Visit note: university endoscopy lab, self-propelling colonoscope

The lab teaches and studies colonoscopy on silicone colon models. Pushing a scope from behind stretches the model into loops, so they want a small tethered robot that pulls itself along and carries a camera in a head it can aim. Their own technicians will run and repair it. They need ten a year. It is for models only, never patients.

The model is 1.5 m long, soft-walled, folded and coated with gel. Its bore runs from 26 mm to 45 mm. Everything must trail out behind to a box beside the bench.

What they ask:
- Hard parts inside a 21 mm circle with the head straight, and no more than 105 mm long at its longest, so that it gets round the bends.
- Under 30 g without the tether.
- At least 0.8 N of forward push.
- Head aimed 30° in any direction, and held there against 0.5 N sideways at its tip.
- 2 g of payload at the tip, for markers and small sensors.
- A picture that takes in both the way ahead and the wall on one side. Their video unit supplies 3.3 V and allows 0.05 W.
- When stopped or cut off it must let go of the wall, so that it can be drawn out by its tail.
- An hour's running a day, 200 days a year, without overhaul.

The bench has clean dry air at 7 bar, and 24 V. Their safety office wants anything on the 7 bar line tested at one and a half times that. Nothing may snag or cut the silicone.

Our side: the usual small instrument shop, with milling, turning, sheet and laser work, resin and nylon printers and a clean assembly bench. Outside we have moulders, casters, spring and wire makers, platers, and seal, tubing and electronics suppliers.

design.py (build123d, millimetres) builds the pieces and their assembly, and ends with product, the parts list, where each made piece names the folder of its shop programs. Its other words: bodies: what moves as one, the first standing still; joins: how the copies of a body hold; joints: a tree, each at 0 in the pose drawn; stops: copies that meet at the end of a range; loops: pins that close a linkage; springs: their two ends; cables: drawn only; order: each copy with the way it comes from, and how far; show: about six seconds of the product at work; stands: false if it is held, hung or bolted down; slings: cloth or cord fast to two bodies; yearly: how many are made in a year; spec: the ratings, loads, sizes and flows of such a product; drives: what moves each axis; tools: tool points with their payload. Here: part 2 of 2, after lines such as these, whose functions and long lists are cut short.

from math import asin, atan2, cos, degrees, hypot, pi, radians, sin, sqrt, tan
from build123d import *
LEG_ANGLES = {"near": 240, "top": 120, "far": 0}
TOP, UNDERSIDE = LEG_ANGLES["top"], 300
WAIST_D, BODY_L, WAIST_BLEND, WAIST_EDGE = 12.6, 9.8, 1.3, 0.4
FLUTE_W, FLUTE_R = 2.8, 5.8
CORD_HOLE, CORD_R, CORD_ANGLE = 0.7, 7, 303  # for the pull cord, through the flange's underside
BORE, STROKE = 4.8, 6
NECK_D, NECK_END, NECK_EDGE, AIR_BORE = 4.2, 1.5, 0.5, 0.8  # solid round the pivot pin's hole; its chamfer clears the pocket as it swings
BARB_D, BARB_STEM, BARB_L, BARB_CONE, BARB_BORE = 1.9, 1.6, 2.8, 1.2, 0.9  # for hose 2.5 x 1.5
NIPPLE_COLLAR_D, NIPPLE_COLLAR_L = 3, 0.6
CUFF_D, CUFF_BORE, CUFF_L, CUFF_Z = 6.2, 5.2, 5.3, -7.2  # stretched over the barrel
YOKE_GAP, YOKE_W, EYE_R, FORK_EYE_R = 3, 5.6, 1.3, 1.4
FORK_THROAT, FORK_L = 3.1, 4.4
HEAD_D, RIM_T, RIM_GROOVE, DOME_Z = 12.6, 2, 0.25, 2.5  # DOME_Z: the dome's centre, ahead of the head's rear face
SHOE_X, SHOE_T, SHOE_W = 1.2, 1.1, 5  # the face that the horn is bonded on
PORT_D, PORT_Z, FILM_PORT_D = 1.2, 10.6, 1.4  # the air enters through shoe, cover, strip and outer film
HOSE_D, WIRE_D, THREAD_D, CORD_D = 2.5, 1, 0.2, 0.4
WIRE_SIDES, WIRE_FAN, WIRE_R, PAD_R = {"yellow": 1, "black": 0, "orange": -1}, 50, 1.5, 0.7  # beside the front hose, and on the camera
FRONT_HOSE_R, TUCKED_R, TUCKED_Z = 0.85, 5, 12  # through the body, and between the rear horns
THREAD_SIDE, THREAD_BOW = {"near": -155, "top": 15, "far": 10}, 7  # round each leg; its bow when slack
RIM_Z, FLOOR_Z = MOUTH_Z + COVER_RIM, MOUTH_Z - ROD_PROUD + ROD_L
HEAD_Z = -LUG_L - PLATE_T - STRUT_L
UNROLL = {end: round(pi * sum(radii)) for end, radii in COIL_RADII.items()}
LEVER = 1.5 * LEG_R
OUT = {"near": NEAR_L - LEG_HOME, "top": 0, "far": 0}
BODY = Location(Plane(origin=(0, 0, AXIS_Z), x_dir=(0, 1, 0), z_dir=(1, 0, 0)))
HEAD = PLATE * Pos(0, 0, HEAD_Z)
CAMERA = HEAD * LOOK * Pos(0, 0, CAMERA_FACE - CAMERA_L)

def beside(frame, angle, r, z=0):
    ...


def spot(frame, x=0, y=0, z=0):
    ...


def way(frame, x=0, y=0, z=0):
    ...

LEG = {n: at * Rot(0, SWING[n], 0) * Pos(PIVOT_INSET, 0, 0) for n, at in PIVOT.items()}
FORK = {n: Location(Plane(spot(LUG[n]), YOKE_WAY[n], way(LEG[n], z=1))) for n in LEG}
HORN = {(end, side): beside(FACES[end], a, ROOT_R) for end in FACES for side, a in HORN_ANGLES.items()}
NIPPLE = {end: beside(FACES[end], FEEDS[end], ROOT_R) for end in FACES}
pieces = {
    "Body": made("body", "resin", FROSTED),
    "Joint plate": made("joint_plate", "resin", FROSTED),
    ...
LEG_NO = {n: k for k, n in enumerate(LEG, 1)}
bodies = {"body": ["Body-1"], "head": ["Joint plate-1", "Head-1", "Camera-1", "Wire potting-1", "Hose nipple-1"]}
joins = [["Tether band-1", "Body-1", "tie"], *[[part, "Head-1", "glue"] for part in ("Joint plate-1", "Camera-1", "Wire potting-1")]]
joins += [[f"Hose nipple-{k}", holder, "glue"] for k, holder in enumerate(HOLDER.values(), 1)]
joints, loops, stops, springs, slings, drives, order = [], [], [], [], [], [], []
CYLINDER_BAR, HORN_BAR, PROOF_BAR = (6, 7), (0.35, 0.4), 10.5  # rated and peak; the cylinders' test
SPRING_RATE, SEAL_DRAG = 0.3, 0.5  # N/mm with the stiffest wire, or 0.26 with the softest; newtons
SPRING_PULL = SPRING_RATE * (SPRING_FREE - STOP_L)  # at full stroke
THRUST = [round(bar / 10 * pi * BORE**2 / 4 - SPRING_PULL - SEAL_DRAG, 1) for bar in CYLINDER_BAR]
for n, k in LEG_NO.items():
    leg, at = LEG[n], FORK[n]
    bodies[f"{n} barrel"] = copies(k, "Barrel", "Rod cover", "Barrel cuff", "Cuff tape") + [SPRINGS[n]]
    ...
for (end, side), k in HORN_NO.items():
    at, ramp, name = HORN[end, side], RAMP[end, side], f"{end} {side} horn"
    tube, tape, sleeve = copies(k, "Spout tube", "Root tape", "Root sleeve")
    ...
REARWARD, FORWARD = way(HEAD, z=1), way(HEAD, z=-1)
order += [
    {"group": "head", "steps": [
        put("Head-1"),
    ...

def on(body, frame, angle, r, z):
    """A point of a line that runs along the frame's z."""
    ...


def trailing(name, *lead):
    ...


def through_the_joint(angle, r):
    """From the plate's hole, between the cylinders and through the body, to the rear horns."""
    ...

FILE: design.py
def thread(n):
    """Tied round the cuff and round a prong of the fork; it comes taut at full stroke."""
    side = THREAD_SIDE[n]
    ends = [spot(beside(LEG[n], side, (CUFF_D + THREAD_D) / 2, CUFF_Z + CUFF_L - THREAD_D)), spot(beside(FORK[n], side, hypot(YOKE_W / 2, EYE_R), FORK_THROAT / 2))]
    bow = way(beside(LEG[n], side, 0), x=1) * (THREAD_BOW * (1 - OUT[n] / STROKE) ** 0.5)
    run = ends[1] - ends[0]
    return [[f"{n} barrel", ends[0], (run + bow * 4).normalized()], [f"{n} barrel", ends[0] + run / 2 + bow, run.normalized()], [f"{n} rod", ends[1], (run - bow * 4).normalized()]]


def cuff_turn(n):
    """The thread's turn round the cuff."""
    spots = [beside(LEG[n], THREAD_SIDE[n] + turn, (CUFF_D + THREAD_D) / 2, CUFF_Z + CUFF_L - THREAD_D) for turn in range(0, 361, 60)]
    return [[f"{n} barrel", spot(at), way(at, y=1)] for at in spots]


# The supply stands in a box at the tether's far end, and is no part of the robot:
#   air at 7 bar, 20 l/min: an ejector, and for each cylinder a proportional regulator from -0.8 to 7 bar with its own sensor and dither,
#     by the near, top and far hose. A rod that is to stay home is sucked onto its seat, and one that is to stay out gets the full pressure.
#     Part-way, from 0.8 to 1.9 bar, a rod floats on its spring and yields 3.6 mm a newton: such an aim is soft, and is trimmed by the camera.
#     While the front horns push, the controller takes their pull, 1 bar, off the top line
#   air at 0.35 bar, with a relief valve at 0.4: a three-port valve for each pair of horns, by the front and rear hose
#   3.3 V, 15 mA, isolated: the camera, by the orange (+) and black (-) wire; its video returns by the yellow one
#   24 V, 1 A: regulators, valves and the main air valve, through a latching stop button; without it they exhaust, and rods and horns spring home
#   all five lines are dead ends: a flow sensor trips the same stop when one takes 5 ml more than fills it, as from a loose hose or split film
# The tether ends in one keyed plug with five air and three electric contacts, so that no horn can get the cylinders' air
# The polyurethane hoses are tied on their barbs with thread
# Front hose and wires slide in the body; the tether is first lashed 60 mm behind it, which leaves them 10 mm of slack
# An aramid cord, knotted in front of the flange, takes the pull that draws the robot out
HOSE, WIRE_COLOURS = "translucent #d4d4e0 plastic", {"yellow": "#d9d21e plastic", "black": "black plastic", "orange": "#b8622d plastic"}
hoses = {n: [on(f"{n} barrel", LEG[n], 0, 0, NECK_END), on("body", BODY, a, FLUTE_R, BODY_L), on("body", BODY, a, TUCKED_R, BODY_L + TUCKED_Z)] for n, a in LEG_ANGLES.items()}
hoses["rear"] = [on("body", NIPPLE["rear"], 0, 0, z) for z in (NIPPLE_COLLAR_L, TUCKED_Z)]
hoses["front"] = [on("head", NIPPLE["front"], 0, 0, NIPPLE_COLLAR_L), *through_the_joint(TOP, FRONT_HOSE_R)]
wires = {
    colour: [
        ["head", spot(beside(CAMERA, -120 * side, PAD_R)), way(CAMERA, z=-1)],
        on("head", HEAD, UNDERSIDE + 120 * side, PAD_R, 0),
        *through_the_joint(UNDERSIDE + WIRE_FAN * side, WIRE_R),
    ]
    for colour, side in WIRE_SIDES.items()
}
cables = [{"d": HOSE_D, "finish": HOSE, "through": trailing(n, *lead)} for n, lead in hoses.items()]
cables += [{"d": WIRE_D, "finish": WIRE_COLOURS[n], "through": trailing(n, *lead)} for n, lead in wires.items()]
cables += [{"d": CORD_D, "finish": HOSE, "through": trailing("cord", *[on("body", BODY, CORD_ANGLE, CORD_R, z) for z in (0, BODY_L, BODY_L + TUCKED_Z)])}]
cables += [{"d": THREAD_D, "finish": HOSE, "through": run(n)} for n in LEG for run in (thread, cuff_turn)]

INSIDE = 0.4  # of a passage's mouth
flows = [{"of": "air", "bar": CYLINDER_BAR[1], "in": spot(LEG[n], z=NECK_END + BARB_L - INSIDE), "out": spot(LEG[n], z=FLOOR_Z + INSIDE), "bore": 0.5} for n in LEG]
flows += [{"of": "air", "bar": HORN_BAR[1], "in": spot(NIPPLE[end], z=NIPPLE_COLLAR_L + BARB_L - INSIDE), "out": spot(at, x=SHOE_X - INSIDE, z=PORT_Z), "bore": 0.5} for (end, _), at in HORN.items()]
work = [{"drive": f"{n} cylinder.slide", "by": "fluid", "out": f"{n} cylinder.slide", "travel": STROKE, "newtons": 1.5, "rated": THRUST[0] + SPRING_PULL + SEAL_DRAG} for n in LEG]
STALL, TIP = THRUST[1] + SPRING_PULL, DOME_Z + HEAD_D / 2 - HEAD_Z  # a rod's force as it starts at peak pressure; from the crosses to the tip
loads = [
    {"on": "Head-1", "newtons": round(len(LEG) * STALL), "way": REARWARD},
    {"on": "Head-1", "newtons": round(STALL * LEVER / TIP), "way": way(HEAD, x=1)},
    *[{"in": f"Barrel-{k}", "bar": PROOF_BAR} for k in LEG_NO.values()],
]


def step(seconds, horns=None, **rods):
    """These rods out by so much of their stroke, and the others home; this pair of horns blown and the other vented."""
    move = {f"{n} cylinder.slide": STROKE * rods.get(n, 0) - OUT[n] for n in LEG}
    move |= {f"{end} {side} horn": 0.6 * UNROLL[end] * (end == horns) for end, side in HORN}
    return {"move": move, "seconds": seconds}


product = {
    "name": "Party-horn colonoscope robot",
    "yearly": 10,
    "pieces": pieces,
    "bodies": bodies,
    "joins": joins,
    "joints": joints,
    "loops": loops,
    "stops": stops,
    "springs": springs,
    "slings": slings,
    "drives": drives,
    "cables": cables,
    "order": order,
    "tools": [{"on": "Head-1", "at": spot(HEAD, z=-DOME_Z - HEAD_D / 2), "payload_kg": 0.002}],
    "spec": {"grams": 13, "volts": 3.3, "watts": 0.05, "flows": flows, "work": work, "loads": loads},
    "stands": False,  # it lies in the bowel, held by the wall and by its tether
    "show": [
        step(0.8),
        step(0.8, horns="rear"),
        step(0.8, horns="front"),
        step(0.5),
        step(0.5, far=0.4),
        step(0.5, far=1),
        step(0.7, near=1, top=1, far=1),
        step(0.7, near=1, top=1),
        step(0.7, horns="rear", near=0.6, top=0.3),
        step(0.7, near=1),
    ],
}
